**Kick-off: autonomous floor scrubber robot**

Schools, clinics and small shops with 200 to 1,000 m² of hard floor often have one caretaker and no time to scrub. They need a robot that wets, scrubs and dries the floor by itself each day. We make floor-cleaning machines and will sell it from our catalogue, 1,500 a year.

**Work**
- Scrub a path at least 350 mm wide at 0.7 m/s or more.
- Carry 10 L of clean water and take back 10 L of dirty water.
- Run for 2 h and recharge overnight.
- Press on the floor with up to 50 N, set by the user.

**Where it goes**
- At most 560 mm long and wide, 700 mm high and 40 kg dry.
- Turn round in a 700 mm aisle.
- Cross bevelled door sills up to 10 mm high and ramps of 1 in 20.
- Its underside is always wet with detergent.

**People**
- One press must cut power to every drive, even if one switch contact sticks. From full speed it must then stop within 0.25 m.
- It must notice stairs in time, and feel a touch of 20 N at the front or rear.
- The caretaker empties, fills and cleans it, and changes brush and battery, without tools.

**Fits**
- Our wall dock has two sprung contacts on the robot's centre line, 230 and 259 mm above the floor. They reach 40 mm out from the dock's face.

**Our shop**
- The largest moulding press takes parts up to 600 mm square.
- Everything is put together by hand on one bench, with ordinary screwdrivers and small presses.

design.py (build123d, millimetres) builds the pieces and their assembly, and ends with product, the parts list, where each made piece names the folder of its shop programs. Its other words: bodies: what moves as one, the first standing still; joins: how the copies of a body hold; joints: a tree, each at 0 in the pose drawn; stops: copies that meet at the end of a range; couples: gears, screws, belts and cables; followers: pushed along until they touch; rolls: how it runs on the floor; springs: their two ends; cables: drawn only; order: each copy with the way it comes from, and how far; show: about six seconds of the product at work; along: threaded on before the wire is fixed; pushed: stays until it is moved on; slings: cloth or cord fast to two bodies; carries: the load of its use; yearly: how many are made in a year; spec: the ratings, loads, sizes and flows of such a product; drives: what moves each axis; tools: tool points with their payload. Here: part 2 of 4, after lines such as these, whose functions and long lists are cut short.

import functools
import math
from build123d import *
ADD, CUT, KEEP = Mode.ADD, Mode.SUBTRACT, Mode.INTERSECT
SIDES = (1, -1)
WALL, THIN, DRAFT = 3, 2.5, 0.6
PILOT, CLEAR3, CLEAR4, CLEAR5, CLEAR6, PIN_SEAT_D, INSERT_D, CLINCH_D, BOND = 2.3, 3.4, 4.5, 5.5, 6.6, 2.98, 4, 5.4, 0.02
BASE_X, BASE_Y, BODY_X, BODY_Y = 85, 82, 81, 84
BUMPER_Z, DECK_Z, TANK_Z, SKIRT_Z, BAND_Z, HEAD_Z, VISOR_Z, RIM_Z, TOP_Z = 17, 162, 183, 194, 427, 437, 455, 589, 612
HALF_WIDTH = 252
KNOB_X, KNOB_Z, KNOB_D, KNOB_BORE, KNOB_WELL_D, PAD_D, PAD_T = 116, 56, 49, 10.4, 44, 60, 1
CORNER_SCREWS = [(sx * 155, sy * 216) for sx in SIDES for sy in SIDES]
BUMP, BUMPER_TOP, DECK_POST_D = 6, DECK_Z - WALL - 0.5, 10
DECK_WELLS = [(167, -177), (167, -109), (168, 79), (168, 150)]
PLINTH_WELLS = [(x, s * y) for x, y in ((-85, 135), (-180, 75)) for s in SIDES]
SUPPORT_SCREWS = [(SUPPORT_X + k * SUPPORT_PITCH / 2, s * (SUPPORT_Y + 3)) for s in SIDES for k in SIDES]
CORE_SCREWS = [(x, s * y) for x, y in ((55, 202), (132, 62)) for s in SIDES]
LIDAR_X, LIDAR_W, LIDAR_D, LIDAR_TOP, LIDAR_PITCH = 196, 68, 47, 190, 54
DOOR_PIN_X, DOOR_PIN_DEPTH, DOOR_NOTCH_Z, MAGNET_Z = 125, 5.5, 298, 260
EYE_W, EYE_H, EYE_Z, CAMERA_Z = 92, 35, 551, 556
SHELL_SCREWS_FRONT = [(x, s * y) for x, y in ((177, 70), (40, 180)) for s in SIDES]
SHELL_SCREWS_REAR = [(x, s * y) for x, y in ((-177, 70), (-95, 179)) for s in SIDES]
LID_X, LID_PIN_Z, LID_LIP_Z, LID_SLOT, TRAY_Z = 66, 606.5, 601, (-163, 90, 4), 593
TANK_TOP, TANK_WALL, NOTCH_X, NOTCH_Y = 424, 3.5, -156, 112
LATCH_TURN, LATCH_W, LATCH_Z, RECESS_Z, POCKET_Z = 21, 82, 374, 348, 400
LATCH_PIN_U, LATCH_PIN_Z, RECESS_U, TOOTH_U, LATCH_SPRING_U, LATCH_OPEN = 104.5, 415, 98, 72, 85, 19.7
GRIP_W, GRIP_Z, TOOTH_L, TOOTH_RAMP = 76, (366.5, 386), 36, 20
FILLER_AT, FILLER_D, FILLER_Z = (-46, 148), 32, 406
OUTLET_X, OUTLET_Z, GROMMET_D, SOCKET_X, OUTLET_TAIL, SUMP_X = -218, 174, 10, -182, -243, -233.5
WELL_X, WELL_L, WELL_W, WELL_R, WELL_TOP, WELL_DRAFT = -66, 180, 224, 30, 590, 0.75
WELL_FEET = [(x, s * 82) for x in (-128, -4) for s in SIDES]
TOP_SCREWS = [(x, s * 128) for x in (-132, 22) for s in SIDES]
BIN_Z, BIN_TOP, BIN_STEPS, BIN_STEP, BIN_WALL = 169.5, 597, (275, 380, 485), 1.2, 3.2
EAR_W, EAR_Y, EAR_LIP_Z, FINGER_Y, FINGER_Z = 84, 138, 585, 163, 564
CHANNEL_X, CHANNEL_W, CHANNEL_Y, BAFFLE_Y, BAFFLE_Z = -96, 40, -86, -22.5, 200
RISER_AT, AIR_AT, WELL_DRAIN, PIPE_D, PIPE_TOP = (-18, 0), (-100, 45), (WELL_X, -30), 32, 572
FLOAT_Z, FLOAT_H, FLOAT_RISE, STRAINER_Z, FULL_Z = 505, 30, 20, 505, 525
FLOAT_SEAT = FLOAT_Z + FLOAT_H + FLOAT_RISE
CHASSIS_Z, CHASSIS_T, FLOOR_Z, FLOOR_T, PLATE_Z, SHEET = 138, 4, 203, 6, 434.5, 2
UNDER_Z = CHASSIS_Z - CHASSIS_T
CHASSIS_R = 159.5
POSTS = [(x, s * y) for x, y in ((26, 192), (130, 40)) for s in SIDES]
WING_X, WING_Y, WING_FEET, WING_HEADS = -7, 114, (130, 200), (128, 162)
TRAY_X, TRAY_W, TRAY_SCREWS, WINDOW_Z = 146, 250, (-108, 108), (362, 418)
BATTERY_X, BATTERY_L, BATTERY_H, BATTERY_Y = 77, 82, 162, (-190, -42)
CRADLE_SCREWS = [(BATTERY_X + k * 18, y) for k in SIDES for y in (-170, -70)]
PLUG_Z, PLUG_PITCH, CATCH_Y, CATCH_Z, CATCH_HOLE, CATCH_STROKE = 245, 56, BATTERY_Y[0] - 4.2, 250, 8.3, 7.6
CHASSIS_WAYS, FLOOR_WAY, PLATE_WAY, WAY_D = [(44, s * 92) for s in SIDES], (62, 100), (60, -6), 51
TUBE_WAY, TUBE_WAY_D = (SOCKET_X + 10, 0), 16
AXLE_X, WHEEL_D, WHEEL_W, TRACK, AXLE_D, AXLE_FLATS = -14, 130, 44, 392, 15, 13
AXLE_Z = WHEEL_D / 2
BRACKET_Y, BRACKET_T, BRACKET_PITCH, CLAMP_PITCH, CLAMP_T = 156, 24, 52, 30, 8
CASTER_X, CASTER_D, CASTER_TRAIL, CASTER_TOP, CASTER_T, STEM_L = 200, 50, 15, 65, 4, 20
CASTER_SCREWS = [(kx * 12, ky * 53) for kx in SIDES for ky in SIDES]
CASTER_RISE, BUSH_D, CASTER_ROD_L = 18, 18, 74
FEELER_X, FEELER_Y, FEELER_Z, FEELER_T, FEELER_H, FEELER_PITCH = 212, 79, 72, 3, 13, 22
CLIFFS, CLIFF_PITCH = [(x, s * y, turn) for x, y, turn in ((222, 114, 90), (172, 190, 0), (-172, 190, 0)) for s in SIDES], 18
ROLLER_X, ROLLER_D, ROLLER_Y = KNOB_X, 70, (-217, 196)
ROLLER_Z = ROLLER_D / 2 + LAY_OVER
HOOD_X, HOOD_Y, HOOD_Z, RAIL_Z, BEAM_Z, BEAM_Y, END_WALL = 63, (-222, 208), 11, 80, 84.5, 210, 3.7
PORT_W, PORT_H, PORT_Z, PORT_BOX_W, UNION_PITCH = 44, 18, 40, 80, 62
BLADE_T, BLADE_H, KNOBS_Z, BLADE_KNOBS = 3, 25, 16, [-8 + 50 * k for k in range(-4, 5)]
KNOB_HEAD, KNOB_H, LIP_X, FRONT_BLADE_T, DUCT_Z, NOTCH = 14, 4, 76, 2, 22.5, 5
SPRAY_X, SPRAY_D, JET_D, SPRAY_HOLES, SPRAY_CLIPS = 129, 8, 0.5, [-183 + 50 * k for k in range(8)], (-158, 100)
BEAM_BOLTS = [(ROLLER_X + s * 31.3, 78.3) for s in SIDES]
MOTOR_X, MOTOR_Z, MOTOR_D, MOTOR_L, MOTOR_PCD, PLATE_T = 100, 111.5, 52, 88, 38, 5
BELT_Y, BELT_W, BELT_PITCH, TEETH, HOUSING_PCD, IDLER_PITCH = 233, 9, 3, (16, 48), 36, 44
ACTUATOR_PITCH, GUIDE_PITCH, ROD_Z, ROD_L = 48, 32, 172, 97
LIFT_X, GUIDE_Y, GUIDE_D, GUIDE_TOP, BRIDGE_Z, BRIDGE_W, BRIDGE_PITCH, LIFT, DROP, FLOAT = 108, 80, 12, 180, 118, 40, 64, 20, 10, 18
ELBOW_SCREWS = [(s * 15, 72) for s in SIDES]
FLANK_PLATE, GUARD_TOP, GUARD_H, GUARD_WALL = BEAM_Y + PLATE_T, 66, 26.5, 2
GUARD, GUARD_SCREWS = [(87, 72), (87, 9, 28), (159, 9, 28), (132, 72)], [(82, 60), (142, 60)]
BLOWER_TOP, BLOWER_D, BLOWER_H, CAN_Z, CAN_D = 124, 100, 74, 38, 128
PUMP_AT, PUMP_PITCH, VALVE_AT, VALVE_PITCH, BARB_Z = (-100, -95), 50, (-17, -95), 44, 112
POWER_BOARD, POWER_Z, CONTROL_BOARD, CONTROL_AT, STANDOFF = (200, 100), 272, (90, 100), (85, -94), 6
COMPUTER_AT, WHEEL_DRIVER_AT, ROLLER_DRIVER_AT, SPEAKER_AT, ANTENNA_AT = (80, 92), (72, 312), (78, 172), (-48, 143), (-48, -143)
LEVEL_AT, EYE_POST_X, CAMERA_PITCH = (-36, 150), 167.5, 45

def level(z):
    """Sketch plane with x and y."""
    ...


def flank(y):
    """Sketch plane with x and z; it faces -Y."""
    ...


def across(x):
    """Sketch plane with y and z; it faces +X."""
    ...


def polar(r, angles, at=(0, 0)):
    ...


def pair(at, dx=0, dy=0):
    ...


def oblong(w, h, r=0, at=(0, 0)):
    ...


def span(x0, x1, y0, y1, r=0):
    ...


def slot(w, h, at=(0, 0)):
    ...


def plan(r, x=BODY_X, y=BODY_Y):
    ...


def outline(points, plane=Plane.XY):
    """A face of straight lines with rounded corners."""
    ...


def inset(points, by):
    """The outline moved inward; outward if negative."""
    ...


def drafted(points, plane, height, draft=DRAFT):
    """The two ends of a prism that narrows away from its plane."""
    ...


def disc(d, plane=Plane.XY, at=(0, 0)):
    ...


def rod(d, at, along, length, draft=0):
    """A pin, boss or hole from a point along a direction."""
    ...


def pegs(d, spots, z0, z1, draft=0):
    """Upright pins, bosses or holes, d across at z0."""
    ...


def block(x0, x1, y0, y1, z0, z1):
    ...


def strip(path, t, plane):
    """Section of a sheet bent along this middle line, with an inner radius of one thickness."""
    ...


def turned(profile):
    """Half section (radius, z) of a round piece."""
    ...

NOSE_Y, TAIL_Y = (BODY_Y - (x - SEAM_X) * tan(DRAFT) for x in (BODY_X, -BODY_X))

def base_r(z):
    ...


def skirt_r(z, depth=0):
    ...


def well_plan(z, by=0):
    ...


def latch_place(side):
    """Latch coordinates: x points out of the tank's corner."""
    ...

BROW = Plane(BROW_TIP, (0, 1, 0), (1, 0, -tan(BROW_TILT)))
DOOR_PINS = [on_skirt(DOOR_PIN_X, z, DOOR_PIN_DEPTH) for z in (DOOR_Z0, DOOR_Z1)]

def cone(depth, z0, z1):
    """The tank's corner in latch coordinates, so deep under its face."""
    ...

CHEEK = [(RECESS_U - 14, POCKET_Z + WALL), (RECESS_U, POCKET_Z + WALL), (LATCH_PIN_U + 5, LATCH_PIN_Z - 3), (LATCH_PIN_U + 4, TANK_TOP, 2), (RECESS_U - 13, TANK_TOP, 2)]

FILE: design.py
def make_latch_base(drilled=True):
    half, floor = LATCH_W / 2, POCKET_Z + WALL
    with BuildPart() as part:
        extrude(outline(span(TOOTH_U - 8, RECESS_U, -half, half, 0), level(POCKET_Z)), WALL)
        for side in SIDES:
            with BuildPart():
                extrude(outline(CHEEK, flank(0)), -side * half)
                loft(drafted(span(60, 130, side * half, side * (half - 4.4)), level(floor), TANK_TOP - floor), ruled=True, mode=KEEP)
        # spring peg, and the stop under the latch's arm
        add(pegs(4.4, [(LATCH_SPRING_U, 0)], floor, floor + 3, 3))
        loft(drafted(oblong(3, 30, 0, (TOOTH_U - 3.5, 0)), level(floor), 4.7, 1), ruled=True)
        if drilled:
            add(rod(2.9, (LATCH_PIN_U, -half, LATCH_PIN_Z), (0, 1, 0), LATCH_W), mode=CUT)
    return part.part


def grip_outside():
    (z0, z1), half = GRIP_Z, GRIP_W / 2
    with BuildPart() as part:
        add(cone(WALL, z0, z1))
        loft(drafted(span(RECESS_U, 140, -half, half), level(z0), z1 - z0), ruled=True, mode=KEEP)
    return part.part


def make_hand_grip():
    """The lip of the latch: fingers in the tank's recess hook behind it and pull it outward."""
    with BuildPart() as part:
        add(grip_outside())
        add(cone(2 * WALL, *GRIP_Z), mode=CUT)
    return part.part


def make_filler_cap():
    """A vented bung."""
    r = FILLER_D / 2
    with BuildPart() as part:
        revolve(turned([(0, 3), (r + 6, 3, 1), (r + 6, 0), (r + 0.25, 0), (r + 0.25, -6), (r - 0.8, -8), (r - 2.5, -8), (r - 2.6, 0), (0, 0)]), Axis.Z)
        loft(drafted(slot(30, 3.5), level(3), 10, 2), ruled=True)
        add(pegs(1.5, [(0, 7)], 0, 3), mode=CUT)
    return part.part


def make_tank_outlet(drilled=True):
    """The yellow sump under the tank, with the bore for its coupling."""
    shape, low = span(OUTLET_TAIL, OUTLET_X + 14, -16, 16, 4), OUTLET_Z - 8
    with BuildPart() as part:
        loft(drafted(shape, level(TANK_Z), low - TANK_Z, 3), ruled=True)
        fillet(part.faces().sort_by(Axis.Z)[0].edges(), 1)
        # the sump's whole rim lies on the tank's flat bottom; the tail under the tank's round edge is dry, and cored from below
        loft(drafted(span(SUMP_X, OUTLET_X + 14 - WALL, WALL - 16, 16 - WALL, 1), level(TANK_Z), low + THIN - TANK_Z, 3), ruled=True, mode=CUT)
        loft(drafted(span(OUTLET_TAIL + WALL, SUMP_X - THIN, WALL - 15, 15 - WALL), level(low), TANK_Z - THIN - low, 2), ruled=True, mode=CUT)
        if drilled:
            add(rod(GROMMET_D, (OUTLET_X + 9, 0, OUTLET_Z), (1, 0, 0), 6), mode=CUT)
    return part.part


# ---------------------------------------------------------------- well and recovery tank
def well_outside():
    with BuildPart() as part:
        loft([outline(well_plan(z), level(z)) for z in (DECK_Z, WELL_TOP)], ruled=True)
    return part.part


def well_notches():
    """The top rim's finger pockets lie in these."""
    with BuildPart() as part:
        loft(drafted(oblong(EAR_W + 12, 2 * FINGER_Y, 0, (WELL_X, 0)), level(WELL_TOP), FINGER_Z - WALL - WELL_TOP, 1), ruled=True)
    return part.part


def make_well(drilled=True):
    floor, ports = DECK_Z + WALL, [RISER_AT, AIR_AT]
    with BuildPart() as part:
        add(well_outside())
        extrude(outline(oblong(WELL_L + 22, WELL_W + 52, 26, (WELL_X + 2, 0)), level(WELL_TOP)), -WALL)
        loft([outline(well_plan(z, WALL), level(z)) for z in (floor, WELL_TOP)], ruled=True, mode=CUT)
        # four ribs lead the tank onto its seals
        with BuildPart():
            for shape in (oblong(WELL_L - 13, 2.4, 0, (WELL_X, 50)), oblong(2.4, WELL_W - 13, 0, (WELL_X + 26, 0))):
                loft(drafted(shape, level(floor), 60, 0.5), ruled=True)
            loft([outline(well_plan(z, by), level(z)) for z, by in ((floor, 7.1), (floor + 20, 7.1), (floor + 60, WALL - 0.3))], ruled=True, mode=CUT)
        # a key runs in the tank's channel: turned round, the tank stands on it and the lid stays open
        loft(drafted(span(CHANNEL_X - 1.4, CHANNEL_X + 1.4, well_plan(floor, 1)[0][1], CHANNEL_Y - 3), level(floor), 60, 0.5), ruled=True)
        add(well_notches(), mode=CUT)
        add(pegs(8.5, TOP_SCREWS, WELL_TOP - WALL, WELL_TOP - 13, 1))
        add(pegs(3.4, TOP_SCREWS, WELL_TOP, WELL_TOP - 13), mode=CUT)
        # hollow feet, spigots that bear on the seals of the hose's union and the blower, and pads that the tank stands on
        add(pegs(16, WELL_FEET, DECK_Z, CHASSIS_Z, 1) + [rod(PIPE_D + 0.6, (*at, DECK_Z), (0, 0, -1), DECK_Z - z - 4.3, 0.5) for at, z in zip(ports, (CHASSIS_Z + WALL, BLOWER_TOP))])
        add(pegs(11, WELL_FEET, floor, CHASSIS_Z + WALL, 1) + pegs(CLEAR4, WELL_FEET, CHASSIS_Z, floor) + pegs(PIPE_D - 4.4, ports, floor, BLOWER_TOP + 4, 0.5), mode=CUT)
        for x, y in WELL_FEET:
            loft(drafted(oblong(20, 2.2, 0, (x + math.copysign(22, WELL_X - x), y)), level(floor), BIN_Z - floor, 1), ruled=True)
        if drilled:
            add(pegs(8, [WELL_DRAIN], DECK_Z, floor), mode=CUT)
    return part.part


def bin_body(by):
    """The recovery tank, stepped in three times, with a channel down its right side."""
    heights = [BIN_Z + by, *(z + by for z in BIN_STEPS), BIN_TOP]
    with BuildPart() as part:
        for k, (z0, z1) in enumerate(zip(heights, heights[1:])):
            loft([outline(well_plan(z, 4 + by + (len(BIN_STEPS) - k) * BIN_STEP), level(z)) for z in (z0, z1)], ruled=True)
        loft(drafted(inset(span(CHANNEL_X - CHANNEL_W / 2, CHANNEL_X + CHANNEL_W / 2, -140, CHANNEL_Y, 5), -by), level(BIN_Z), 375 + by, WELL_DRAFT), ruled=True, mode=CUT)
    return part.part


BIN_FLANGE, BIN_FLOOR, BIN_LIP = well_plan(WELL_TOP, -5), BIN_Z + BIN_WALL, 4 + BIN_WALL + 0.4


def make_recovery_tank():
    ports = [RISER_AT, AIR_AT]
    with BuildPart() as part:
        # a grip on each side, hollow below: fingers hook behind its lip, and its cheeks run down the wall
        grip, deep, under = oblong(EAR_W, 2 * EAR_Y, 10, (WELL_X, 0)), FINGER_Z + 4, TRAY_Z + 0.5
        loft(drafted(grip, level(BIN_TOP), deep - BIN_TOP, DRAFT), ruled=True)
        loft(drafted(inset(grip, WALL), level(under), deep - under, -DRAFT), ruled=True, mode=CUT)
        cheek = [(EAR_Y + 1, BIN_TOP), (EAR_Y + 1, EAR_LIP_Z), (EAR_Y - 11, EAR_LIP_Z), (WELL_W / 2 - 8, deep)]
        extrude(outline(cheek + [(-y, z) for y, z in cheek[::-1]], across(WELL_X)), EAR_W, both=True, mode=KEEP)
        add(bin_body(0))
        loft(drafted(BIN_FLANGE, level(BIN_TOP), under - BIN_TOP, 1), ruled=True)
        add(bin_body(BIN_WALL), mode=CUT)
        # sockets for the two standpipes
        add(pegs(PIPE_D + 4.6, ports, BIN_FLOOR, BIN_Z + 16, DRAFT))
        add(pegs(PIPE_D + 0.2, ports, BIN_Z + 16, BIN_FLOOR, 0.5) + pegs(PIPE_D - 4, ports, BIN_Z, BIN_FLOOR), mode=CUT)
    return part.part


def make_baffle():
    """Props the tank's two wide walls against the suction, and calms the water. x runs from the tank's middle, y is the height."""
    heights = [BAFFLE_Z, *(z + BIN_WALL for z in BIN_STEPS)]
    edge = [(well_plan(z, 4 + BIN_WALL + (len(BIN_STEPS) - k) * BIN_STEP)[1][0] - WELL_X, z) for k, ends in enumerate(zip(heights, heights[1:])) for z in ends]
    with BuildPart() as part:
        extrude(outline(edge + [(-x, z) for x, z in edge[::-1]]), WALL)
        add(pegs(24, [(0, z) for z in BIN_STEPS[:2]], 0, WALL), mode=CUT)
    return part.part


def make_tank_lid():
    under = BIN_TOP + 3
    with BuildPart() as part:
        extrude(outline(BIN_FLANGE, level(under)), THIN)
        loft(drafted(well_plan(under, BIN_LIP), level(under), -13, WELL_DRAFT), ruled=True)
        loft(drafted(well_plan(under, BIN_LIP + THIN), level(under), -13, -1), ruled=True, mode=CUT)
        # ribs against the suction
        for y in (-80, -45, -12, 12, 45, 80):
            loft(drafted(oblong(WELL_L - 2 * BIN_LIP - 3, 2, 0, (WELL_X, y)), level(under), -12, DRAFT), ruled=True)
        # a bell over each pipe: one turns the water down, the other is the float's outer seat
        for at, d, z in ((RISER_AT, 50, PIPE_TOP - 10), (AIR_AT, 58, FLOAT_SEAT)):
            add(pegs(d, [at], under, z, 0.5))
            add(pegs(d - 5, [at], under, z, -0.5), mode=CUT)
        loft(drafted(oblong(2.2, 70, 0, (WELL_X - 70, 0)), level(under + THIN), 4, 1), ruled=True)
    return part.part


# Outside, inside and thickness or length
LID_GASKET = (well_plan(WELL_TOP, -4), well_plan(BIN_TOP, BIN_LIP + 0.5), 4)
ELBOW_GASKET = (oblong(PORT_W + 15, PORT_H + 10, 3), oblong(PORT_W + 1, PORT_H + 1, 3), 3)
STANDPIPE, FLOAT_RING, PIPE_RING = (PIPE_D, PIPE_D - 4, PIPE_TOP - BIN_FLOOR), (66, PIPE_D + 1, FLOAT_H - SHEET), (40, PIPE_D - 2, 4)
PORT_SEAL, SILENCER = (38, PIPE_D - 5, 6), (120, 104, 75)


def gasket(outer, inner, t):
    with BuildPart() as part:
        extrude(outline(outer), t)
        extrude(outline(inner), t, mode=CUT)
    return part.part


def make_lid_gasket():
    return gasket(*LID_GASKET)


def sleeve(outer, inner, length):
    with BuildPart() as part:
        extrude(disc(outer), length)
        if inner:
            extrude(disc(inner), length, mode=CUT)
    return part.part


def make_standpipe():
    return sleeve(*STANDPIPE)


def make_float():
    return sleeve(*FLOAT_RING)


def make_float_weight():
    """Its 0.4 N keep the air stream from lifting the float, which still swims half out of the water."""
    return sleeve(FLOAT_RING[0], FLOAT_RING[1] + 1, SHEET)


def make_pipe_ring():
    """Stretched onto a standpipe: the float's rest, its inner seat, and the strainer's rest."""
    return sleeve(*PIPE_RING)


def make_port_seal():
    return sleeve(*PORT_SEAL)


def make_strainer():
    shape, high = span(-42, 30, -78, 32, 12), 56
    with BuildPart() as part:
        loft(drafted(shape, level(high), -high, 1), ruled=True)
        loft(drafted(inset(shape, 2), level(high), 2 - high, 1), ruled=True, mode=CUT)
        # a tab to lift it by; the hub rests on its rubber ring
        loft(drafted(span(-22, 10, shape[0][1], shape[0][1] + 2), level(high), 14, 1), ruled=True)
        ring_d, _, ring_t = PIPE_RING
        add(pegs(ring_d + 4.6, [(0, 0)], 2, ring_t + 2, DRAFT) + pegs(PIPE_D + 5, [(0, 0)], 2, 20, DRAFT))
        add(pegs(ring_d + 0.6, [(0, 0)], 0, ring_t, DRAFT) + pegs(PIPE_D + 0.8, [(0, 0)], 20, 0, DRAFT), mode=CUT)
        with Locations((-6, -48)):
            with GridLocations(7, 22, 8, 2):
                Box(2.5, 17, 6, mode=CUT)
    return part.part


# ---------------------------------------------------------------- frame
def lip(a, b, up, length, t=SHEET):
    """A flange bent toward up from the edge a to b of a sheet's middle plane."""
    a, b, up = Vector(a), Vector(b), Vector(up)
    out = (b - a).cross(up).normalized()
    return Solid.extrude(strip([(0, 0), (1.5 * t, 0), (1.5 * t, length - t / 2)], t, Plane(a, out, out.cross(up))), b - a)


def four(at, dx, dy):
    return [p[:2] for p in oblong(dx, dy, 0, at)]


GUIDES = [(LIFT_X, s * GUIDE_Y) for s in SIDES]
GUIDE_SCREWS = [p for at in GUIDES for p in pair(at, GUIDE_PITCH)]
BRACKET_SCREWS = [p for s in SIDES for p in pair((AXLE_X, s * BRACKET_Y), BRACKET_PITCH)]
CASTER_BOLTS = [(s * CASTER_X + x, y) for s in SIDES for x, y in CASTER_SCREWS]
FEELER_SCREWS = [p for sx in SIDES for sy in SIDES for p in pair((sx * (FEELER_X - 16), sy * FEELER_Y), 0, 14)]
CLIFF_SCREWS = [p for x, y, turn in CLIFFS for p in polar(CLIFF_PITCH / 2, (turn, turn + 180), (x, y))]
UNION_SCREWS = pair(RISER_AT, UNION_PITCH)
LIDAR_SCREWS = four((LIDAR_X, 0), LIDAR_PITCH, LIDAR_PITCH)
MOUNTS, CAN_EARS = polar(40, (60, 180, 300), AIR_AT), polar(CAN_D / 2 + 8, (30, 150, 270), AIR_AT)
PUMP_SCREWS = pair(PUMP_AT, 0, PUMP_PITCH) + pair(VALVE_AT, 0, VALVE_PITCH)
ACTUATOR_SCREWS = pair((LIFT_X, 0), ACTUATOR_PITCH)
WING_FOOT_SCREWS, WING_HEAD_SCREWS = ([(WING_X + 14, s * y) for s in SIDES for y in ys] for ys in (WING_FEET, WING_HEADS))
TRAY_FOOT_SCREWS, TRAY_HEAD_SCREWS = ([(x, y) for y in TRAY_SCREWS] for x in (TRAY_X + 14, TRAY_X + SHEET - 14))
POWER_HOLES, CONTROL_HOLES = (four((0, 0), w - 10, h - 10) for w, h in (POWER_BOARD, CONTROL_BOARD))
POWER_HOLES += pair((8, 0), 0, POWER_BOARD[1] - 10)
CONTROL_POSTS = [(CONTROL_AT[0] + x, CONTROL_AT[1] + y) for x, y in CONTROL_HOLES]
WHEEL_DRIVER_HOLES, COMPUTER_HOLES = four((0, 0), 70, 140), four((0, 0), 60, 112)
WHEEL_DRIVER_SCREWS = [(WHEEL_DRIVER_AT[0] + y, WHEEL_DRIVER_AT[1] + z) for y, z in WHEEL_DRIVER_HOLES]
ROLLER_DRIVER_SCREWS, EYE_POST_SCREWS = pair(ROLLER_DRIVER_AT, 80), pair((EYE_POST_X - 15, 0), 0, 40)
HEAD_UNIT_SCREWS = [(COMPUTER_AT[0] + x, COMPUTER_AT[1] + y) for x, y in COMPUTER_HOLES] + pair(SPEAKER_AT, 64) + pair(ANTENNA_AT, 64)
HEAD_PLATE_NUTS = SHELL_SCREWS_FRONT + SHELL_SCREWS_REAR + EYE_POST_SCREWS + HEAD_UNIT_SCREWS
BROW_BRACKET_SCREWS = pair((0, 334), 30)
CATCH = Plane((BATTERY_X - BATTERY_L / 2 - 1 - SHEET, CATCH_Y, CATCH_Z), (0, 1, 0), (1, 0, 0))
LOWER_CAMERA = Plane(BROW.location * Pos(0, -17.5, -4))
UPPER_CAMERA = Plane((EYE_POST_X + 21, 0, CAMERA_Z), (0, 1, 0), (1, 0, 0))

def make_chassis():
    z0, z1 = UNDER_Z, CHASSIS_Z
    with BuildPart() as part:
        # its front and rear edges end the bumper's stroke
        extrude(outline(plan(CHASSIS_R, BASE_X + base_r(z1) - WALL - BUMP - CHASSIS_R, BASE_Y), level(z0)), CHASSIS_T)
        # room for the lift bridge and the roller motor as the head lifts
        extrude(outline(oblong(32, BRIDGE_W + 10, 4, (LIFT_X, 0)), level(z0)), CHASSIS_T, mode=CUT)
        extrude(outline(span(MOTOR_X - 32, MOTOR_X + 32, 108, 300, 8), level(z0)), CHASSIS_T, mode=CUT)
        # and for the brush door's lock as the bumper goes on
        extrude(outline(span(KNOB_X - 38, KNOB_X + 26, -300, -230, 4), level(z0)), CHASSIS_T, mode=CUT)
        for x, y, d in [(*RISER_AT, 46), (-CASTER_X, 0, BUSH_D), (*AIR_AT, 50), (*WELL_DRAIN, 16), (*TUBE_WAY, TUBE_WAY_D)] + [(*at, 21.4) for at in GUIDES] + [(*at, WAY_D) for at in CHASSIS_WAYS]:
            extrude(disc(d, level(z0), (x, y)), CHASSIS_T, mode=CUT)
        add(pegs(CLEAR5, POSTS, z0, z1) + pegs(CLEAR6, BRACKET_SCREWS, z0, z1), mode=CUT)
        add(pegs(4, CORNER_SCREWS + SUPPORT_SCREWS + DECK_WELLS + PLINTH_WELLS + WELL_FEET + GUIDE_SCREWS + CAN_EARS + PUMP_SCREWS + FEELER_SCREWS + LIDAR_SCREWS + MOUNTS + CASTER_BOLTS + UNION_SCREWS, z0, z1), mode=CUT)
        add(pegs(3, CLIFF_SCREWS, z0, z1), mode=CUT)
    return part.part


# Diameter, length, and depth of the M5 thread in each end
POST, GUIDE_ROD = (16, FLOOR_Z - FLOOR_T - CHASSIS_Z, 12), (GUIDE_D, GUIDE_TOP - BEAM_Z, 15)


def pillar(d, length, thread):
    with BuildPart() as part:
        extrude(disc(d), length)
        chamfer(part.edges().filter_by(GeomType.CIRCLE), 0.5)
        add(pegs(5, [(0, 0)], 0, thread) + pegs(5, [(0, 0)], length, length - thread), mode=CUT)
    return part.part


def make_post():
    return pillar(*POST)


def make_bay_floor():
    z0, z1, r = FLOOR_Z - FLOOR_T, FLOOR_Z, skirt_r(FLOOR_Z, WALL + 2.6)
    x, y = BODY_X + r, NOSE_Y + r
    with BuildPart() as part:
        extrude(outline([(WING_X, -y, 3), (x, -y, r), (x, y, r), (WING_X, y, 3)], level(z0)), FLOOR_T)
        extrude(outline(well_plan(FLOOR_Z, -1.5), level(z0)), FLOOR_T, mode=CUT)
        extrude(outline(span(DOOR_PIN_X - 10, 260, -260, DOOR_PINS[0].Y + 16, 3), level(z0)), FLOOR_T, mode=CUT)
        for x, y, d in [(*FLOOR_WAY, WAY_D), (LIFT_X, 0, 22.5)] + [(*at, 17) for at in GUIDES]:
            extrude(disc(d, level(z0), (x, y)), FLOOR_T, mode=CUT)
        add(pegs(CLEAR5, POSTS, z0, z1) + pegs(CLEAR3, CORE_SCREWS, z0, z1), mode=CUT)
        add(pegs(4, ACTUATOR_SCREWS + CRADLE_SCREWS + WING_FOOT_SCREWS + TRAY_FOOT_SCREWS + ROLLER_DRIVER_SCREWS, z0, z1), mode=CUT)
    return part.part


def make_left_wing():
    x, low, high = WING_X + SHEET / 2, FLOOR_Z + 2 * SHEET, PLATE_Z - 3 * SHEET
    slant = [(BODY_Y + skirt_r(z, 6.4 + 2 * SHEET), z) for z in (low + 9, high - 24)]
    web = [(WING_Y, low), (slant[0][0] - 9, low), *slant, (slant[1][0] - 12, high), (WING_Y, high)]
    with BuildPart() as part:
        extrude(outline(web, across(WING_X)), SHEET)
        add([lip((x, *web[k]), (x, *web[k + 1]), (1, 0, 0), 22) for k in (0, 2, 4)])
        add(pegs(CLEAR4, WING_FOOT_SCREWS[:2], FLOOR_Z, FLOOR_Z + SHEET) + pegs(CLINCH_D, WING_HEAD_SCREWS[:2], PLATE_Z - 2 * SHEET, PLATE_Z), mode=CUT)
    return part.part


def make_right_wing():
    with BuildPart() as part:
        add(mirror(make_left_wing(), Plane.XZ, mode=Mode.PRIVATE))
    return part.part


def make_board_tray():
    x, low, high = TRAY_X + 1, FLOOR_Z + 1, PLATE_Z - 3
    face = across(TRAY_X)
    with BuildPart() as part:
        extrude(strip([(x + 21, low), (x, low), (x, high), (x - 21, high)], SHEET, flank(TRAY_W / 2)), TRAY_W)
        add(pegs(CLEAR4, TRAY_FOOT_SCREWS, FLOOR_Z, low + 1) + pegs(CLINCH_D, TRAY_HEAD_SCREWS, high - 1, PLATE_Z), mode=CUT)
        add([rod(4.2, (TRAY_X, y, POWER_Z + z), (1, 0, 0), SHEET) for y, z in POWER_HOLES], mode=CUT)
        add([rod(CLINCH_D, (TRAY_X, y, z), (1, 0, 0), SHEET) for y, z in WHEEL_DRIVER_SCREWS + BROW_BRACKET_SCREWS], mode=CUT)
        # window for the harness
        extrude(outline(span(-104, 16, *WINDOW_Z, 12), face), SHEET, mode=CUT)
    return part.part


def make_head_plate():
    z0, z1 = PLATE_Z - SHEET, PLATE_Z
    with BuildPart() as part:
        extrude(outline(plan(104), level(z0)), SHEET)
        extrude(outline(well_plan(PLATE_Z, -0.6), level(z0)), SHEET, mode=CUT)
        for side in SIDES:
            extrude(outline(oblong(11, 24, 1, (TOOTH_U - 2.5, 0)), Plane(latch_place(side) * Pos(0, 0, z0))), SHEET, mode=CUT)
        add(pegs(WAY_D, [PLATE_WAY], z0, z1), mode=CUT)
        add(pegs(CLEAR4, WING_HEAD_SCREWS + TRAY_HEAD_SCREWS, z0, z1) + pegs(4.2, CONTROL_POSTS, z0, z1), mode=CUT)
        add(pegs(CLINCH_D, HEAD_PLATE_NUTS, z0, z1), mode=CUT)
    return part.part


def make_cradle():
    x0, x1, (y0, y1), z = BATTERY_X - BATTERY_L / 2 + 1, BATTERY_X + BATTERY_L / 2 - 1, BATTERY_Y, FLOOR_Z + 1
    web = [(x0, y0), (x1, y0), (x1, y1 - 2), (x1 - 2, y1), (x0 + 2, y1), (x0, y1 - 2)]
    with BuildPart() as part:
        extrude(outline(web, level(FLOOR_Z)), SHEET)
        add([lip((*web[k], z), (*web[(k + 1) % 6], z), (0, 0, 1), 64) for k in (1, 3, 5)])
        add(pegs(CLEAR4, CRADLE_SCREWS, FLOOR_Z, FLOOR_Z + SHEET) + pegs(9, GUIDES[1:], FLOOR_Z, FLOOR_Z + SHEET), mode=CUT)
        extrude(outline(oblong(41, 17, 2, (BATTERY_X, PLUG_Z)), flank(y1 + 5)), 4, mode=CUT)
        add([rod(4, (x, y1, z), (0, 1, 0), 5) for x, z in pair((BATTERY_X, PLUG_Z), PLUG_PITCH)], mode=CUT)
        # an ear on the rear wall carries the catch
        extrude(outline([(11, -12), (-11, -12, 5), (-11, 12, 5), (11, 12)], CATCH), SHEET)
        extrude(disc(CATCH_HOLE, CATCH), SHEET, mode=CUT)
    return part.part


def camera_holes(plane):
    return [rod(CLEAR3, plane.from_local_coords((s * CAMERA_PITCH / 2, 0, -19)), -plane.z_dir, 4) for s in SIDES]


def make_brow_bracket():
    x, seat, way = TRAY_X + 1.5 * SHEET, LOWER_CAMERA.offset(-21).origin, LOWER_CAMERA.y_dir
    knee, tip = seat - way * ((seat.X - x) / way.X), seat + way * 7
    with BuildPart() as part:
        extrude(strip([(x, BROW_BRACKET_SCREWS[0][1] - 8), (x, knee.Z), (tip.X, tip.Z)], SHEET, flank(30)), 60)
        add([rod(CLEAR4, (x - 1, y, z), (1, 0, 0), SHEET) for y, z in BROW_BRACKET_SCREWS] + camera_holes(LOWER_CAMERA), mode=CUT)
    return part.part


def make_camera_post():
    with BuildPart() as part:
        extrude(strip([(EYE_POST_X - 23, PLATE_Z + 1), (EYE_POST_X, PLATE_Z + 1), (EYE_POST_X, CAMERA_Z + 9)], SHEET, flank(30)), 60)
        add(pegs(CLEAR4, EYE_POST_SCREWS, PLATE_Z, PLATE_Z + SHEET) + camera_holes(UPPER_CAMERA), mode=CUT)
    return part.part


def make_feeler_bracket():
    """Carries a bumper switch with its spring; its slots centre the bumper."""
    top = UNDER_Z - FEELER_T / 2
    with BuildPart() as part:
        extrude(strip([(FEELER_X - 26, top), (FEELER_X, top), (FEELER_X, FEELER_Z - 10)], FEELER_T, flank(18)), 36)
        for x, y in FEELER_SCREWS[:2]:
            extrude(outline(slot(CLEAR4 + 3, CLEAR4, (x, y - FEELER_Y)), level(UNDER_Z)), -FEELER_T, mode=CUT)
        add([rod(3, (FEELER_X - FEELER_T / 2, y, z), (1, 0, 0), FEELER_T) for y, z in FEELER_HOLES], mode=CUT)
    return part.part


FEELER_HOLES = pair((0, FEELER_Z), FEELER_PITCH)
# Two springs at each end centre the bumper; each lies round a switch's barrel, between its case and the wall
FEELER_SEAT, BUMPER_WALL = FEELER_X + FEELER_T / 2 + FEELER_H, BASE_X + base_r(FEELER_Z + 7) - WALL
BUMPER_SPRING = dict(wire=1.2, outer=14, active_coils=5, free_length=28, fitted_length=round(BUMPER_WALL - FEELER_SEAT, 1))


def make_bumper_spring():
    return coil(**BUMPER_SPRING)


def caster_bracket(z, bore):
    low, high = z + CASTER_T / 2, UNDER_Z - CASTER_T / 2
    with BuildPart() as part:
        extrude(strip([(-60, high), (-38, high), (-38, low), (38, low), (38, high), (60, high)], CASTER_T, across(-22)), 44)
        add(pegs(CLEAR4, CASTER_SCREWS, UNDER_Z, UNDER_Z - CASTER_T) + pegs(bore, [(0, 0)], z, z + CASTER_T), mode=CUT)
    return part.part


def make_front_caster_bracket():
    return caster_bracket(CASTER_TOP, 10.5)


def make_rear_caster_bracket():
    return caster_bracket(CASTER_TOP + CASTER_RISE, BUSH_D)


# The rear caster rides on a sprung rod, so both driven wheels keep their grip over a 13 mm sill and onto a 4 degree ramp. z = 0 is the caster's top.
ROD_R, ROD_THREAD, ROD_CROSS_HOLE = (BUSH_D - 2.05) / 2, STEM_L + 2, 40
ROD_COLLAR = CASTER_RISE + CASTER_T + 1
CASTER_ROD = [(0, 0), (ROD_R - 0.5, 0), (ROD_R, 0.5), (ROD_R, ROD_COLLAR), (12, ROD_COLLAR), (12, ROD_COLLAR + 3), (ROD_R, ROD_COLLAR + 3),
              (ROD_R, CASTER_ROD_L - 1), (ROD_R - 1, CASTER_ROD_L), (0, CASTER_ROD_L)]
CASTER_SEAT = CASTER_TOP + ROD_COLLAR + 3
CASTER_SPRING = dict(wire=2, outer=24, active_coils=7, free_length=72, fitted_length=UNDER_Z - 1 - CASTER_SEAT)


def make_caster_rod():
    with BuildPart() as part:
        revolve(turned(CASTER_ROD), Axis.Z)
        add([*pegs(10, [(0, 0)], 0, ROD_THREAD), rod(4, (-10, 0, ROD_CROSS_HOLE), (1, 0, 0), 20)], mode=CUT)
    return part.part


def make_caster_spring():
    return coil(**CASTER_SPRING)


# The wheel bracket lies flat: x is the robot's, y is the height over the axle, z runs along the axle
BRACKET_TOP, BRACKET_FOOT = UNDER_Z - AXLE_Z, 1 - AXLE_FLATS / 2
BRACKET = [(-23, BRACKET_FOOT), (23, BRACKET_FOOT), (23, 16, 12), (35, 44, 12), (35, BRACKET_TOP), (-35, BRACKET_TOP), (-35, 44, 12), (-23, 16, 12)]
BRACKET_WINDOW, AXLE_SEAT = oblong(30, 34, 7, (0, 41)), span(-AXLE_D / 2 - 0.1, AXLE_D / 2 + 0.1, -20, AXLE_FLATS / 2, 3.5)


def make_wheel_bracket():
    with BuildPart() as part:
        extrude(outline(BRACKET), BRACKET_T)
        extrude(outline(BRACKET_WINDOW), BRACKET_T, mode=CUT)
        extrude(outline(AXLE_SEAT), BRACKET_T, mode=CUT)
        add([rod(6, (s * BRACKET_PITCH / 2, BRACKET_TOP, BRACKET_T / 2), (0, -1, 0), 15) for s in SIDES], mode=CUT)
        add([rod(6, (s * CLAMP_PITCH / 2, BRACKET_FOOT, BRACKET_T / 2), (0, 1, 0), 16) for s in SIDES], mode=CUT)
    return part.part


def make_axle_clamp():
    with BuildPart() as part:
        extrude(outline(oblong(50, BRACKET_T, 3)), CLAMP_T)
        add(pegs(CLEAR6, pair((0, 0), CLAMP_PITCH), 0, CLAMP_T), mode=CUT)
    return part.part


def make_blower_can():
    high, ears = UNDER_Z - CAN_Z, [(x - AIR_AT[0], y - AIR_AT[1]) for x, y in CAN_EARS]
    with BuildPart() as part:
        add(pegs(CAN_D, [(0, 0)], 0, -high, 1) + pegs(20, ears, 0, -THIN))
        add(pegs(CAN_D - 2 * THIN, [(0, 0)], 0, THIN - high, 1) + pegs(CLEAR4, ears, 0, -THIN), mode=CUT)
        # exhaust slots, and a notch for the lead
        with Locations((0, 0, -high)):
            with PolarLocations(32, 12):
                Box(30, 6, 6, mode=CUT)
        loft(drafted(span(55, 70, -6, 6), level(0), -19, 3), ruled=True, mode=CUT)
    return part.part


def make_silencer():
    return sleeve(*SILENCER)


# ---------------------------------------------------------------- scrub head
def beam_section():
    web, under, flange = BEAM_Z - 4, RAIL_Z - 8, RAIL_Z - THIN
    hook = lambda s: [(ROLLER_X + s * dx, z) for dx, z in ((36, under), (26.5, under), (26.5, flange - THIN), (21.5, flange - THIN), (21.5, flange), (26.5, flange), (26.5, web))]
    return [(HOOD_X - 9, 64), (HOOD_X - 5, 64), (HOOD_X - 5, web), (ROLLER_X - 36, web), *hook(-1), *hook(1)[::-1], (ROLLER_X + 36, BEAM_Z), (HOOD_X - 9, BEAM_Z)]


BRIDGE_SCREWS, CLIP_SCREWS = pair((LIFT_X, 0), 0, BRIDGE_PITCH), [(BEAM_BOLTS[0][0], y) for y in SPRAY_CLIPS]


def make_head_beam():
    web = BEAM_Z - 4
    with BuildPart() as part:
        extrude(outline(beam_section(), flank(BEAM_Y)), 2 * BEAM_Y)
        add(pegs(6.5, [(SPRAY_X, y) for y in SPRAY_HOLES], web, BEAM_Z) + pegs(CLEAR5, GUIDES, web, BEAM_Z) + pegs(11.2, GUIDES, web, web + 2.85, 45), mode=CUT)
        add(pegs(4, BRIDGE_SCREWS, web, BEAM_Z) + pegs(4, CLIP_SCREWS, RAIL_Z - 8, BEAM_Z), mode=CUT)
        add([rod(4, (HOOD_X - 9, y, z), (1, 0, 0), 4) for y, z in ELBOW_SCREWS] + [rod(5, (x, BEAM_Y, z), (0, -1, 0), 14) for x, z in BEAM_BOLTS], mode=CUT)
    return part.part


def make_guide_rod():
    return pillar(*GUIDE_ROD)


def make_lift_bridge():
    top, leg, foot = BRIDGE_Z - BEAM_Z - 1, BRIDGE_W / 2, BRIDGE_PITCH / 2 + 8
    with BuildPart() as part:
        extrude(strip([(-foot, 1), (-leg, 1), (-leg, top), (leg, top), (leg, 1), (foot, 1)], SHEET, across(-13)), 26)
        add(pegs(CLEAR4, pair((0, 0), 0, BRIDGE_PITCH), 0, SHEET) + pegs(8.4, [(0, 0)], top - 1, top + 1), mode=CUT)
    return part.part


# Half section of the spring pin; z = 0 is the shoulder that carries the lift nut's washer
PIN_SEAT, PIN_CROSS_HOLE = ROD_Z - BRIDGE_Z + SHEET, 40
SPRING_PIN = [(0, -11), (2.3, -11), (3, -10.3), (3, -2), (2.3, -2), (2.3, 0), (4, 0), (4, SHEET + FLOAT), (5.5, SHEET + FLOAT), (5.5, PIN_SEAT - 3), (9, PIN_SEAT - 3), (9, PIN_SEAT),
              (2.3, PIN_SEAT), (2.3, PIN_SEAT + 2), (3, PIN_SEAT + 2), (3, PIN_SEAT + 10.3), (2.3, PIN_SEAT + 11), (0, PIN_SEAT + 11)]


def make_spring_pin():
    with BuildPart() as part:
        revolve(turned(SPRING_PIN), Axis.Z)
        add(rod(3, (-6, 0, PIN_CROSS_HOLE), (1, 0, 0), 12), mode=CUT)  # for a tommy bar
    return part.part


LIFT_SPRING = dict(wire=2, outer=16, active_coils=8.5, free_length=52, fitted_length=ROD_Z - 3 - BRIDGE_Z)
LATCH_SPRING = dict(wire=0.6, outer=6.5, active_coils=8, free_length=23, fitted_length=TANK_TOP - 1 - POCKET_Z - 2 * WALL)


def coil(wire, outer, fitted_length, **_):
    return sleeve(outer, outer - 2 * wire, fitted_length)


def make_lift_spring():
    return coil(**LIFT_SPRING)


def make_latch_spring():
    return coil(**LATCH_SPRING)


MOTOR_SCREWS, HOUSING_SCREWS = polar(MOTOR_PCD / 2, (45, 135, 225, 315), (MOTOR_X, MOTOR_Z)), polar(HOUSING_PCD / 2, (90, 210, 330), (ROLLER_X, ROLLER_Z))


def make_drive_plate():
    face, back, front = flank(FLANK_PLATE), MOTOR_X - 28, MOTOR_X + 28
    with BuildPart() as part:
        extrude(outline([(92, 13, 12), (140, 13, 12), (156, 66, 6), (156, 87, 5), (front, 96, 5), (front, MOTOR_Z + 25, 9), (back, MOTOR_Z + 25, 9), (back, 66, 6)], face), PLATE_T)
        extrude(disc(26.2, face, (ROLLER_X, ROLLER_Z)), PLATE_T, mode=CUT)
        # slots let the motor tension the belt
        for shape in [slot(20.4, 22.4, (MOTOR_X, MOTOR_Z))] + [slot(5, 7, at) for at in MOTOR_SCREWS]:
            extrude(outline(shape, face), PLATE_T, mode=CUT)
        add([rod(d, (x, BEAM_Y, z), (0, 1, 0), PLATE_T) for d, spots in ((CLEAR5, BEAM_BOLTS), (4, HOUSING_SCREWS + GUARD_SCREWS)) for x, z in spots], mode=CUT)
    return part.part


def guard_outside():
    foot = flank(FLANK_PLATE)
    with BuildPart() as part:
        loft(drafted(GUARD, foot, -GUARD_H, 1), ruled=True)
        loft(drafted(span(GUARD_SCREWS[0][0] - 5, GUARD_SCREWS[1][0] + 5, GUARD_TOP - 11, GUARD_TOP + 2, 2), foot, -GUARD_WALL, 1), ruled=True)
        loft(drafted(span(60, 170, GUARD_TOP, 100), foot, -GUARD_H, -1), ruled=True, mode=CUT)
    return part.part


def make_belt_guard():
    """Keeps fingers and splash off the belt from below."""
    with BuildPart() as part:
        add(guard_outside())
        loft(drafted(inset(GUARD, GUARD_WALL), flank(FLANK_PLATE), GUARD_WALL - GUARD_H, 1), ruled=True, mode=CUT)
        add([rod(CLEAR4, (x, FLANK_PLATE, z), (0, 1, 0), GUARD_WALL) for x, z in GUARD_SCREWS], mode=CUT)
    return part.part


# Seats for two 6800 bearings and a 12 x 19 x 3 lip seal; z = 0 is the drive plate's inner face
HOUSING_L, BEARING_D, HOUSING_SHOULDER, IDLER_D, SEAL_SEAT = 17, 19, 7, 22, 3.5
HOUSING_SEAT = BEARING_D + BOND
HOUSING = [(HOUSING_SEAT / 2 + 0.4, 0), (12.5, 0), (13, 0.5), (13, PLATE_T), (23, PLATE_T), (23, PLATE_T + 3), (13, PLATE_T + 3), (13, HOUSING_L - 0.5), (12.5, HOUSING_L), (HOUSING_SEAT / 2 + 0.4, HOUSING_L),
           (HOUSING_SEAT / 2, HOUSING_L - 0.4), (HOUSING_SEAT / 2, HOUSING_SHOULDER), (8, HOUSING_SHOULDER), (8, SEAL_SEAT), (HOUSING_SEAT / 2, SEAL_SEAT), (HOUSING_SEAT / 2, 0.5)]


def make_bearing_housing():
    with BuildPart() as part:
        revolve(turned(HOUSING), Axis.Z)
        add(pegs(CLEAR4, polar(HOUSING_PCD / 2, (90, 210, 330)), PLATE_T, PLATE_T + 3), mode=CUT)
    return part.part


SHAFT_ENDS, SHAFT_FLAT, DOG_PIN, DOG_BORE = (-22, 29), (19, 27, 4.3), -12, 12.05
DOG_HUB, DOG_D, KEY_W, KEY_TURNS = 18, 24, 3.5, range(30, 390, 60)
# A cone of 16 degrees leads the seal's lip onto its track
SHAFT = [(0, SHAFT_ENDS[0]), (5.5, SHAFT_ENDS[0]), (6, SHAFT_ENDS[0] + 0.5), (6, HOUSING_SHOULDER - 2.4), (5.3, HOUSING_SHOULDER), (5 - BOND / 2, HOUSING_SHOULDER), (5 - BOND / 2, SHAFT_ENDS[1] - 0.5), (4.5, SHAFT_ENDS[1]), (0, SHAFT_ENDS[1])]


def make_drive_shaft():
    with BuildPart() as part:
        revolve(turned(SHAFT), Axis.Z)
        add([block(SHAFT_FLAT[2], 6, -6, 6, *SHAFT_FLAT[:2]), rod(3, (-6, 0, DOG_PIN), (1, 0, 0), 12)], mode=CUT)
    return part.part


def hexagon(af):
    return polar(af / math.sqrt(3), range(30, 390, 60))


def pointed_keys(r0, r1, root, tip, turn=0):
    """Six keys between two radii; their pointed ends turn the brush until it slides home."""
    half, knee = KEY_W / 2, tip + math.copysign(4, root - tip)
    flanks = [(half, root), (half - 0.15, knee), (0.25, tip)]
    key = Solid.extrude(outline(flanks + [(-y, z) for y, z in flanks[::-1]], across(r0)), (r1 - r0, 0, 0))
    return [key.rotate(Axis.Z, a + turn) for a in KEY_TURNS]


def make_drive_dog(drilled=True):
    with BuildPart() as part:
        add(pointed_keys(DOG_HUB / 2 - 1, DOG_D / 2 + 1, -2, -18.5))
        add(pegs(DOG_D, [(0, 0)], -2, -24, 0.5), mode=KEEP)
        revolve(turned([(0, -2), (DOG_HUB / 2, -2), (DOG_HUB / 2 - 0.15, -19), (7.2, -24), (0, -24)]), Axis.Z)
        add(pegs(11.6, [(0, 0)], -2, -24, 1), mode=CUT)
        if drilled:
            add([*pegs(DOG_BORE, [(0, 0)], -2, -24), rod(3, (-12, 0, DOG_PIN), (1, 0, 0), 24)], mode=CUT)
    return part.part


IDLER_SCREWS = pair((ROLLER_X, ROLLER_Z), IDLER_PITCH)


@functools.cache
def hood_room():
    """The roller's chamber, and behind it the low suction duct with its riser to the port; all are open below."""
    x, rail, (y0, y1), half = ROLLER_X, RAIL_Z - THIN, HOOD_Y, PORT_BOX_W / 2 - WALL
    with BuildPart() as part:
        extrude(outline([(LIP_X + 2.2, 0), (x + 38, 0), (x + 37.5, 53, 5.5), (x + 17.7, 72), (x + 17.5, rail), (x - 17.5, rail), (x - 17.7, 71.6), (LIP_X + 2.8, 59.6)], flank(y1)), y1 - y0)
        extrude(outline([(HOOD_X + THIN, 0), (LIP_X, 0), (LIP_X - 0.2, DUCT_Z), (HOOD_X + THIN + 0.2, DUCT_Z)], flank(y1)), y1 - y0)
        loft(drafted(span(HOOD_X + THIN + 0.2, LIP_X - 0.2, -half, half), level(DUCT_Z), PORT_Z + PORT_H / 2 + 4 - DUCT_Z, DRAFT), ruled=True)
        loft(drafted(span(0, 200, y0 + END_WALL, y1 - THIN), level(0), RAIL_Z, 0.5), ruled=True, mode=KEEP)
    return part.part


# Bores in the carrier's ends: one seats the idler's seal; the other holds the brush's core in line with the dog
END_BORES = [(BEARING_D, HOOD_Y[0], 1), (37.5, HOOD_Y[1], -1)]


def make_carrier(drilled=True):
    x, rail, (y0, y1), box, box_top = ROLLER_X, RAIL_Z - THIN, HOOD_Y, PORT_BOX_W / 2, PORT_Z + PORT_H / 2 + 6.5
    section = [(HOOD_X, HOOD_Z), (x + 40.4, HOOD_Z), (x + 40, 54, 8), (x + 20.2, 73), (x + 20, rail), (x + 26, rail), (x + 26, RAIL_Z), (x - 26, RAIL_Z), (x - 26, rail), (x - 20, rail), (x - 20.2, 73),
               (LIP_X, 61), (LIP_X, BLADE_H + 0.3), (HOOD_X, BLADE_H)]
    with BuildPart() as part:
        extrude(outline(section, flank(y1)), y1 - y0)
        loft(drafted(span(-box, box, DUCT_Z, box_top), across(HOOD_X), LIP_X + 1 - HOOD_X, -1), ruled=True)
        add(hood_room(), mode=CUT)
        # the front blade is pinched against the duct's wall by a rib, and across the riser by three fins
        pinch = LIP_X - FRONT_BLADE_T
        for ends in ((y0 + 1, WALL - box - 1), (box - WALL + 1, y1 - 1)):
            loft(drafted(span(pinch - 1.8, pinch, *ends), level(HOOD_Z), DUCT_Z + 0.5 - HOOD_Z, -DRAFT), ruled=True)
        for y in (-box / 2 + 2, 0, box / 2 - 2):
            with BuildPart():
                loft(drafted(span(pinch - 2.5, LIP_X + 1, y - 0.9, y + 0.9), level(HOOD_Z), box_top - 2 - HOOD_Z, -0.5), ruled=True)
                loft(drafted(span(pinch, LIP_X + 3, y - 3, y + 3), level(HOOD_Z), DUCT_Z - HOOD_Z, DRAFT), ruled=True, mode=CUT)
        add([rod(d, (x, y, ROLLER_Z), (0, way, 0), 4.5) for d, y, way in END_BORES], mode=CUT)
        extrude(outline(oblong(PORT_W, PORT_H, 3, (0, PORT_Z)), across(HOOD_X)), 4, mode=CUT)
        add(pegs(8, [(SPRAY_X, y) for y in SPRAY_HOLES], rail, RAIL_Z), mode=CUT)
        # T-heads that the rear blade is buttoned onto, and a ramp that leads the port onto the elbow's gasket
        neck, z0, z1 = HOOD_X - BLADE_T, KNOBS_Z - KNOB_H / 2, KNOBS_Z + KNOB_H / 2
        add([block(x0, x1, y - half, y + half, z0, z1) for y in BLADE_KNOBS for x0, x1, half in ((HOOD_X, neck, 3), (neck, neck - 2, KNOB_HEAD / 2))])
        extrude(outline([(HOOD_X, box - 6), (HOOD_X + 1.3, box + 0.5), (HOOD_X, box + 0.5)], level(BLADE_H + 0.3)), 35, mode=CUT)
        if drilled:
            add([rod(INSERT_D, (x, y0, z), (0, 1, 0), 5) for x, z in IDLER_SCREWS], mode=CUT)
    return part.part


# The idler's shaft stays in the carrier; z = 0 is the carrier's end. The brush slips onto its nose, over an O-ring.
# For a change the brush is pushed off the nose toward its drive end, swung down and drawn out.
NOSE_TIP, NOSE_RING = -14, -8.5
IDLER_JOURNAL = 8.007  # upper limit of 8 j6, a press fit in the 608 bearing
IDLER_SHAFT = [(0, NOSE_TIP), (5, NOSE_TIP), (6, NOSE_TIP + 3.5), (6, 0.5), (IDLER_JOURNAL / 2, 0.5), (IDLER_JOURNAL / 2, 7), (3.5, 7.5), (0, 7.5)]
NOSE_GROOVE = 9.6


def make_idler_shaft():
    with BuildPart() as part:
        revolve(turned(IDLER_SHAFT), Axis.Z)
        revolve(turned(span(NOSE_GROOVE / 2, 7, NOSE_RING - 1, NOSE_RING + 1)), Axis.Z, mode=CUT)
    return part.part


IDLER_SEAT, IDLER_DEPTH = IDLER_D - 0.1, 7.5
# The fin stands upright behind the tip of the lock's cam, and faces the door over the head's whole stroke
FIN_X, FIN_Z, IDLER_TAIL = (-55, -52), (-14, -2), -56


def make_idler_cap(bored=True):
    """Seat for a 608 bearing. z = 0 is the carrier's end; the fin is its grip, and the shut door holds it in."""
    with BuildPart() as part:
        extrude(outline([(IDLER_TAIL, -17, 3), (IDLER_PITCH / 2 + 6, -17, 6), (IDLER_PITCH / 2 + 6, 16, 12), (-30, 16, 12), (IDLER_TAIL, 0, 3)]), THIN)
        add(pegs(27.4, [(0, 0)], THIN, 10, 1))
        loft(drafted(span(*FIN_X, *FIN_Z), level(THIN), HALF_WIDTH + HOOD_Y[0] - 2 * THIN - 1), ruled=True)
        add(pegs(IDLER_SEAT - 0.6, [(0, 0)], 0, IDLER_DEPTH, 1) + pegs(18, [(0, 0)], IDLER_DEPTH, 8.3) + pegs(CLEAR3, pair((0, 0), IDLER_PITCH), 0, THIN), mode=CUT)
        if bored:
            add(pegs(IDLER_SEAT, [(0, 0)], 0, IDLER_DEPTH), mode=CUT)
    return part.part


BUTTONHOLES = [oblong(6.2, KNOB_H, 0.5, (y, KNOBS_Z)) for y in BLADE_KNOBS]


def make_blade():
    with BuildPart() as part:
        extrude(outline(span(*HOOD_Y, 0, BLADE_H)), BLADE_T)
        for shape in BUTTONHOLES:
            extrude(outline(shape), BLADE_T, mode=CUT)
    return part.part

# Air and water enter the duct at its two ends and through these notches, which lie between the rear blade's buttons
FRONT_BLADE = [(HOOD_Y[0] + END_WALL + 0.3, 0), *[(y + 25 + dy * NOTCH / 2, z * NOTCH) for y in BLADE_KNOBS[:-1] for dy, z in ((-1, 0), (-1, 1), (1, 1), (1, 0))],
               (HOOD_Y[1] - THIN - 0.3, 0), (HOOD_Y[1] - THIN - 0.3, DUCT_Z), (HOOD_Y[0] + END_WALL + 0.3, DUCT_Z)]


def make_front_blade():
    with BuildPart() as part:
        extrude(outline(FRONT_BLADE), FRONT_BLADE_T)
    return part.part


CUFF = 16
ELBOW_TOP = PORT_Z + PORT_H / 2 + WALL + CUFF  # the hose and its clip go home against the duct


def elbow_bore():
    with BuildPart() as part:
        loft(drafted(oblong(PORT_W + 1, PORT_H + 1, 3, (0, PORT_Z)), across(HOOD_X - 2), RISER_AT[0] - 15 - HOOD_X + 2, 0.5), ruled=True)
    return part.part


def make_suction_elbow(drilled=True):
    mouth, top = HOOD_X - 2, PORT_Z + PORT_H / 2 + WALL
    with BuildPart() as part:
        for way in SIDES:
            loft(drafted(span(RISER_AT[0] - 18, mouth - 1, -PORT_W / 2 - WALL, PORT_W / 2 + WALL), level(PORT_Z), way * (top - PORT_Z), 1), ruled=True)
            loft(drafted(span(mouth - THIN, mouth + 0.1, -PORT_W / 2 - 8, PORT_W / 2 + 8), level(PORT_Z), way * (top - PORT_Z + 2), 0.5), ruled=True)
        add(pegs(PIPE_D + 0.7, [RISER_AT], top - 0.5, ELBOW_TOP - 3, 0.7) + pegs(PIPE_D + 0.3, [RISER_AT], ELBOW_TOP - 3, ELBOW_TOP, 20))
        # the ear that is screwed to the beam
        loft(drafted(span(HOOD_X - 12.3, HOOD_X - 8.8, -22, 22), level(top - 0.5), 28, 0.5), ruled=True)
        add([elbow_bore(), block(mouth, mouth + 1, -50, 50, 0, 90), *pegs(PIPE_D - 4.4, [RISER_AT], ELBOW_TOP, PORT_Z + 5, 0.7)], mode=CUT)
        if drilled:
            add([rod(CLEAR4, (HOOD_X - 13, y, z), (1, 0, 0), 5) for y, z in ELBOW_SCREWS], mode=CUT)
    return part.part


def make_hose_union():
    """Holds the hose's upper end on the chassis, whose top is at z = 0; the well comes down on its seal."""
    r = PIPE_D / 2
    with BuildPart() as part:
        extrude(outline(oblong(UNION_PITCH + 14, 50, 12)), WALL)
        revolve(turned([(0, 0), (r + 0.3, 0), (r + 0.15, 3 - CUFF), (r - 1, -CUFF), (0, -CUFF)]), Axis.Z)
        add(pegs(PIPE_D - 4.4, [(0, 0)], WALL, -CUFF, 0.5) + pegs(CLEAR4, pair((0, 0), UNION_PITCH), 0, WALL), mode=CUT)
    return part.part


def make_elbow_gasket():
    return gasket(*ELBOW_GASKET)


SPRAY_ENDS = (-196, 182)


def make_spray_tube():
    with BuildPart() as part:
        add(rod(SPRAY_D, (0, SPRAY_ENDS[0], 0), (0, 1, 0), SPRAY_ENDS[1] - SPRAY_ENDS[0]))
        add(rod(SPRAY_D - 2, (0, SPRAY_ENDS[0], 0), (0, 1, 0), SPRAY_ENDS[1] - SPRAY_ENDS[0]), mode=CUT)
        add(pegs(JET_D, [(0, y) for y in SPRAY_HOLES], 0, -SPRAY_D), mode=CUT)
    return part.part


# ---------------------------------------------------------------- circuit boards
# Where each lead is plugged in, in the board's coordinates
POWER_PLUGS = dict(battery=(-64, 36), charge=(-64, -41), wheels=(88, 30), roller=(88, 12), blower=(87, -8), pump=(62, -41), valve=(46, -41), lift=(28, -41),
                   computer=(-7, -41), stop=(-89, -4), switch=(-72, 14), control=(60, 43), brake1=(78, -41), brake2=(91, -30))
CONTROL_PLUGS = {name: (x, y) for x, names in ((-37, ("sonar1", "sonar2", "sonar3", "level1", "level2")), (37, ("sonar4", "cliff1", "cliff2", "bump1", "bump2"))) for name, y in zip(names, (-30, -15, 0, 15, 30))}
CONTROL_PLUGS |= dict(power=(0, 42), wheels=(-18, -42), roller=(0, -42), computer=(18, -42), bump3=(-23, 42), cliff3=(23, 42), lift=(20, -18), light=(20, -29))
BOARD_T = 1.6


def bare_board(size, holes):
    with BuildPart() as part:
        extrude(outline(oblong(*size, 3)), BOARD_T)
        add(pegs(3.2, holes, 0, BOARD_T), mode=CUT)
    return part.part


def make_power_board():
    return bare_board(POWER_BOARD, POWER_HOLES)


def make_control_board():
    return bare_board(CONTROL_BOARD, CONTROL_HOLES)


# ---------------------------------------------------------------- standard parts
BUTTON_HEADS = {3: (5.7, 1.65, 2), 4: (7.6, 2.2, 2.5), 5: (9.5, 2.75, 3), 6: (10.5, 3.3, 4)}


@functools.cache
def screw(name):
    """ISO7380, ISO4762, ISO10642, ISO4026 and TAPPING screws by their names."""
    kind, size = name.split()
    d, length = map(float, size.lstrip("M").split("x"))
    r, tip = d / 2, 0.8 * d if kind == "TAPPING" else 0.12 * d
    shank = [(0, -length), (0.1 * d if kind == "TAPPING" else r - tip, -length), (r, tip - length)]
    wide, high, key = BUTTON_HEADS.get(d, (1.9 * d, 0.83 * d, 0))
    if kind == "ISO7380":
        head = [(r, 0), (wide / 2, 0), (wide / 2, 0.15 * high), (0.45 * wide, 0.45 * high), (0.36 * wide, 0.75 * high), (0.21 * wide, high)]
    elif kind == "ISO4762":
        high, key, wide = d, 0.8 * d, 1.5 * d + 1
        head = [(r, 0), (wide / 2, 0), (wide / 2, 0.9 * d), (0.45 * wide, d)]
    elif kind == "ISO10642":
        high, head = 0, [(r, -0.62 * d), (1.12 * d, 0)]
    elif kind == "ISO4026":
        high, key, head = 0, d / 2, [(r, 0)]
    else:
        head = [(r, 0), (wide / 2, 0), (wide / 2, 0.55 * high), (0.33 * wide, high)]
    with BuildPart() as part:
        revolve(turned(shank + head + [(0, high)]), Axis.Z)
        if key:
            extrude(outline(hexagon(key), level(high)), -0.35 * d, mode=CUT)
        else:
            add([block(-a, a, -b, b, high / 2, high) for a, b in ((0.5 * d, 0.12 * d), (0.12 * d, 0.5 * d))], mode=CUT)
    return part.part


def nut(d, af, high, collar=0):
    with BuildPart() as part:
        extrude(outline(hexagon(af)), high)
        if collar:
            add(pegs(0.9 * af, [(0, 0)], high, high + collar))
        add(pegs(d, [(0, 0)], 0, high + collar), mode=CUT)
    return part.part


def dowel(length):
    """A grooved or slotted pin 3 across, without its grooves or slot."""
    with BuildPart() as part:
        revolve(turned([(0, 0), (1.2, 0), (1.5, 0.3), (1.5, length - 0.3), (1.2, length), (0, length)]), Axis.Z)
    return part.part


def flanged(bore, shank, depth, flange, height):
    """A clinch nut, bush or grommet; its flange stands on z = 0."""
    with BuildPart() as part:
        revolve(turned([(bore / 2, -depth), (shank / 2, -depth), (shank / 2, 0), (flange / 2, 0), (flange / 2, height), (bore / 2, height)]), Axis.Z)
    return part.part


def o_ring(bore, cord):
    with BuildPart() as part:
        Torus((bore + cord) / 2, cord / 2)
    return part.part


# ---------------------------------------------------------------- bought units
def tapped(d, pitch, spots, z0, z1, male=False):
    return [{"male": male, "d": d, "pitch": pitch, "from": [x, y, z0], "to": [x, y, z1]} for x, y in spots]


AXLE_END = BRACKET_Y - TRACK / 2 - 20


def wheel_stator():
    """Hollow axle with two flats, the wound stator and the bearings' inner rings; z points outward."""
    with BuildPart() as part:
        revolve(turned([(0, 17), (10, 17), (10, 9), (14, 9), (14, 4), (30, 4), (30, 11), (44, 11), (44, -11), (30, -11), (30, -4), (14, -4), (14, -11), (10, -11), (10, -21), (AXLE_D / 2, -21),
                        (AXLE_D / 2, AXLE_END + 0.5), (AXLE_D / 2 - 0.5, AXLE_END), (4, AXLE_END), (4, -30), (0, -30)]), Axis.Z)
        add([block(-10, 10, s * AXLE_FLATS / 2, s * 10, AXLE_END, -27) for s in SIDES], mode=CUT)
        with PolarLocations(39, 18):
            Box(12, 3, 22, mode=CUT)
    return part.part
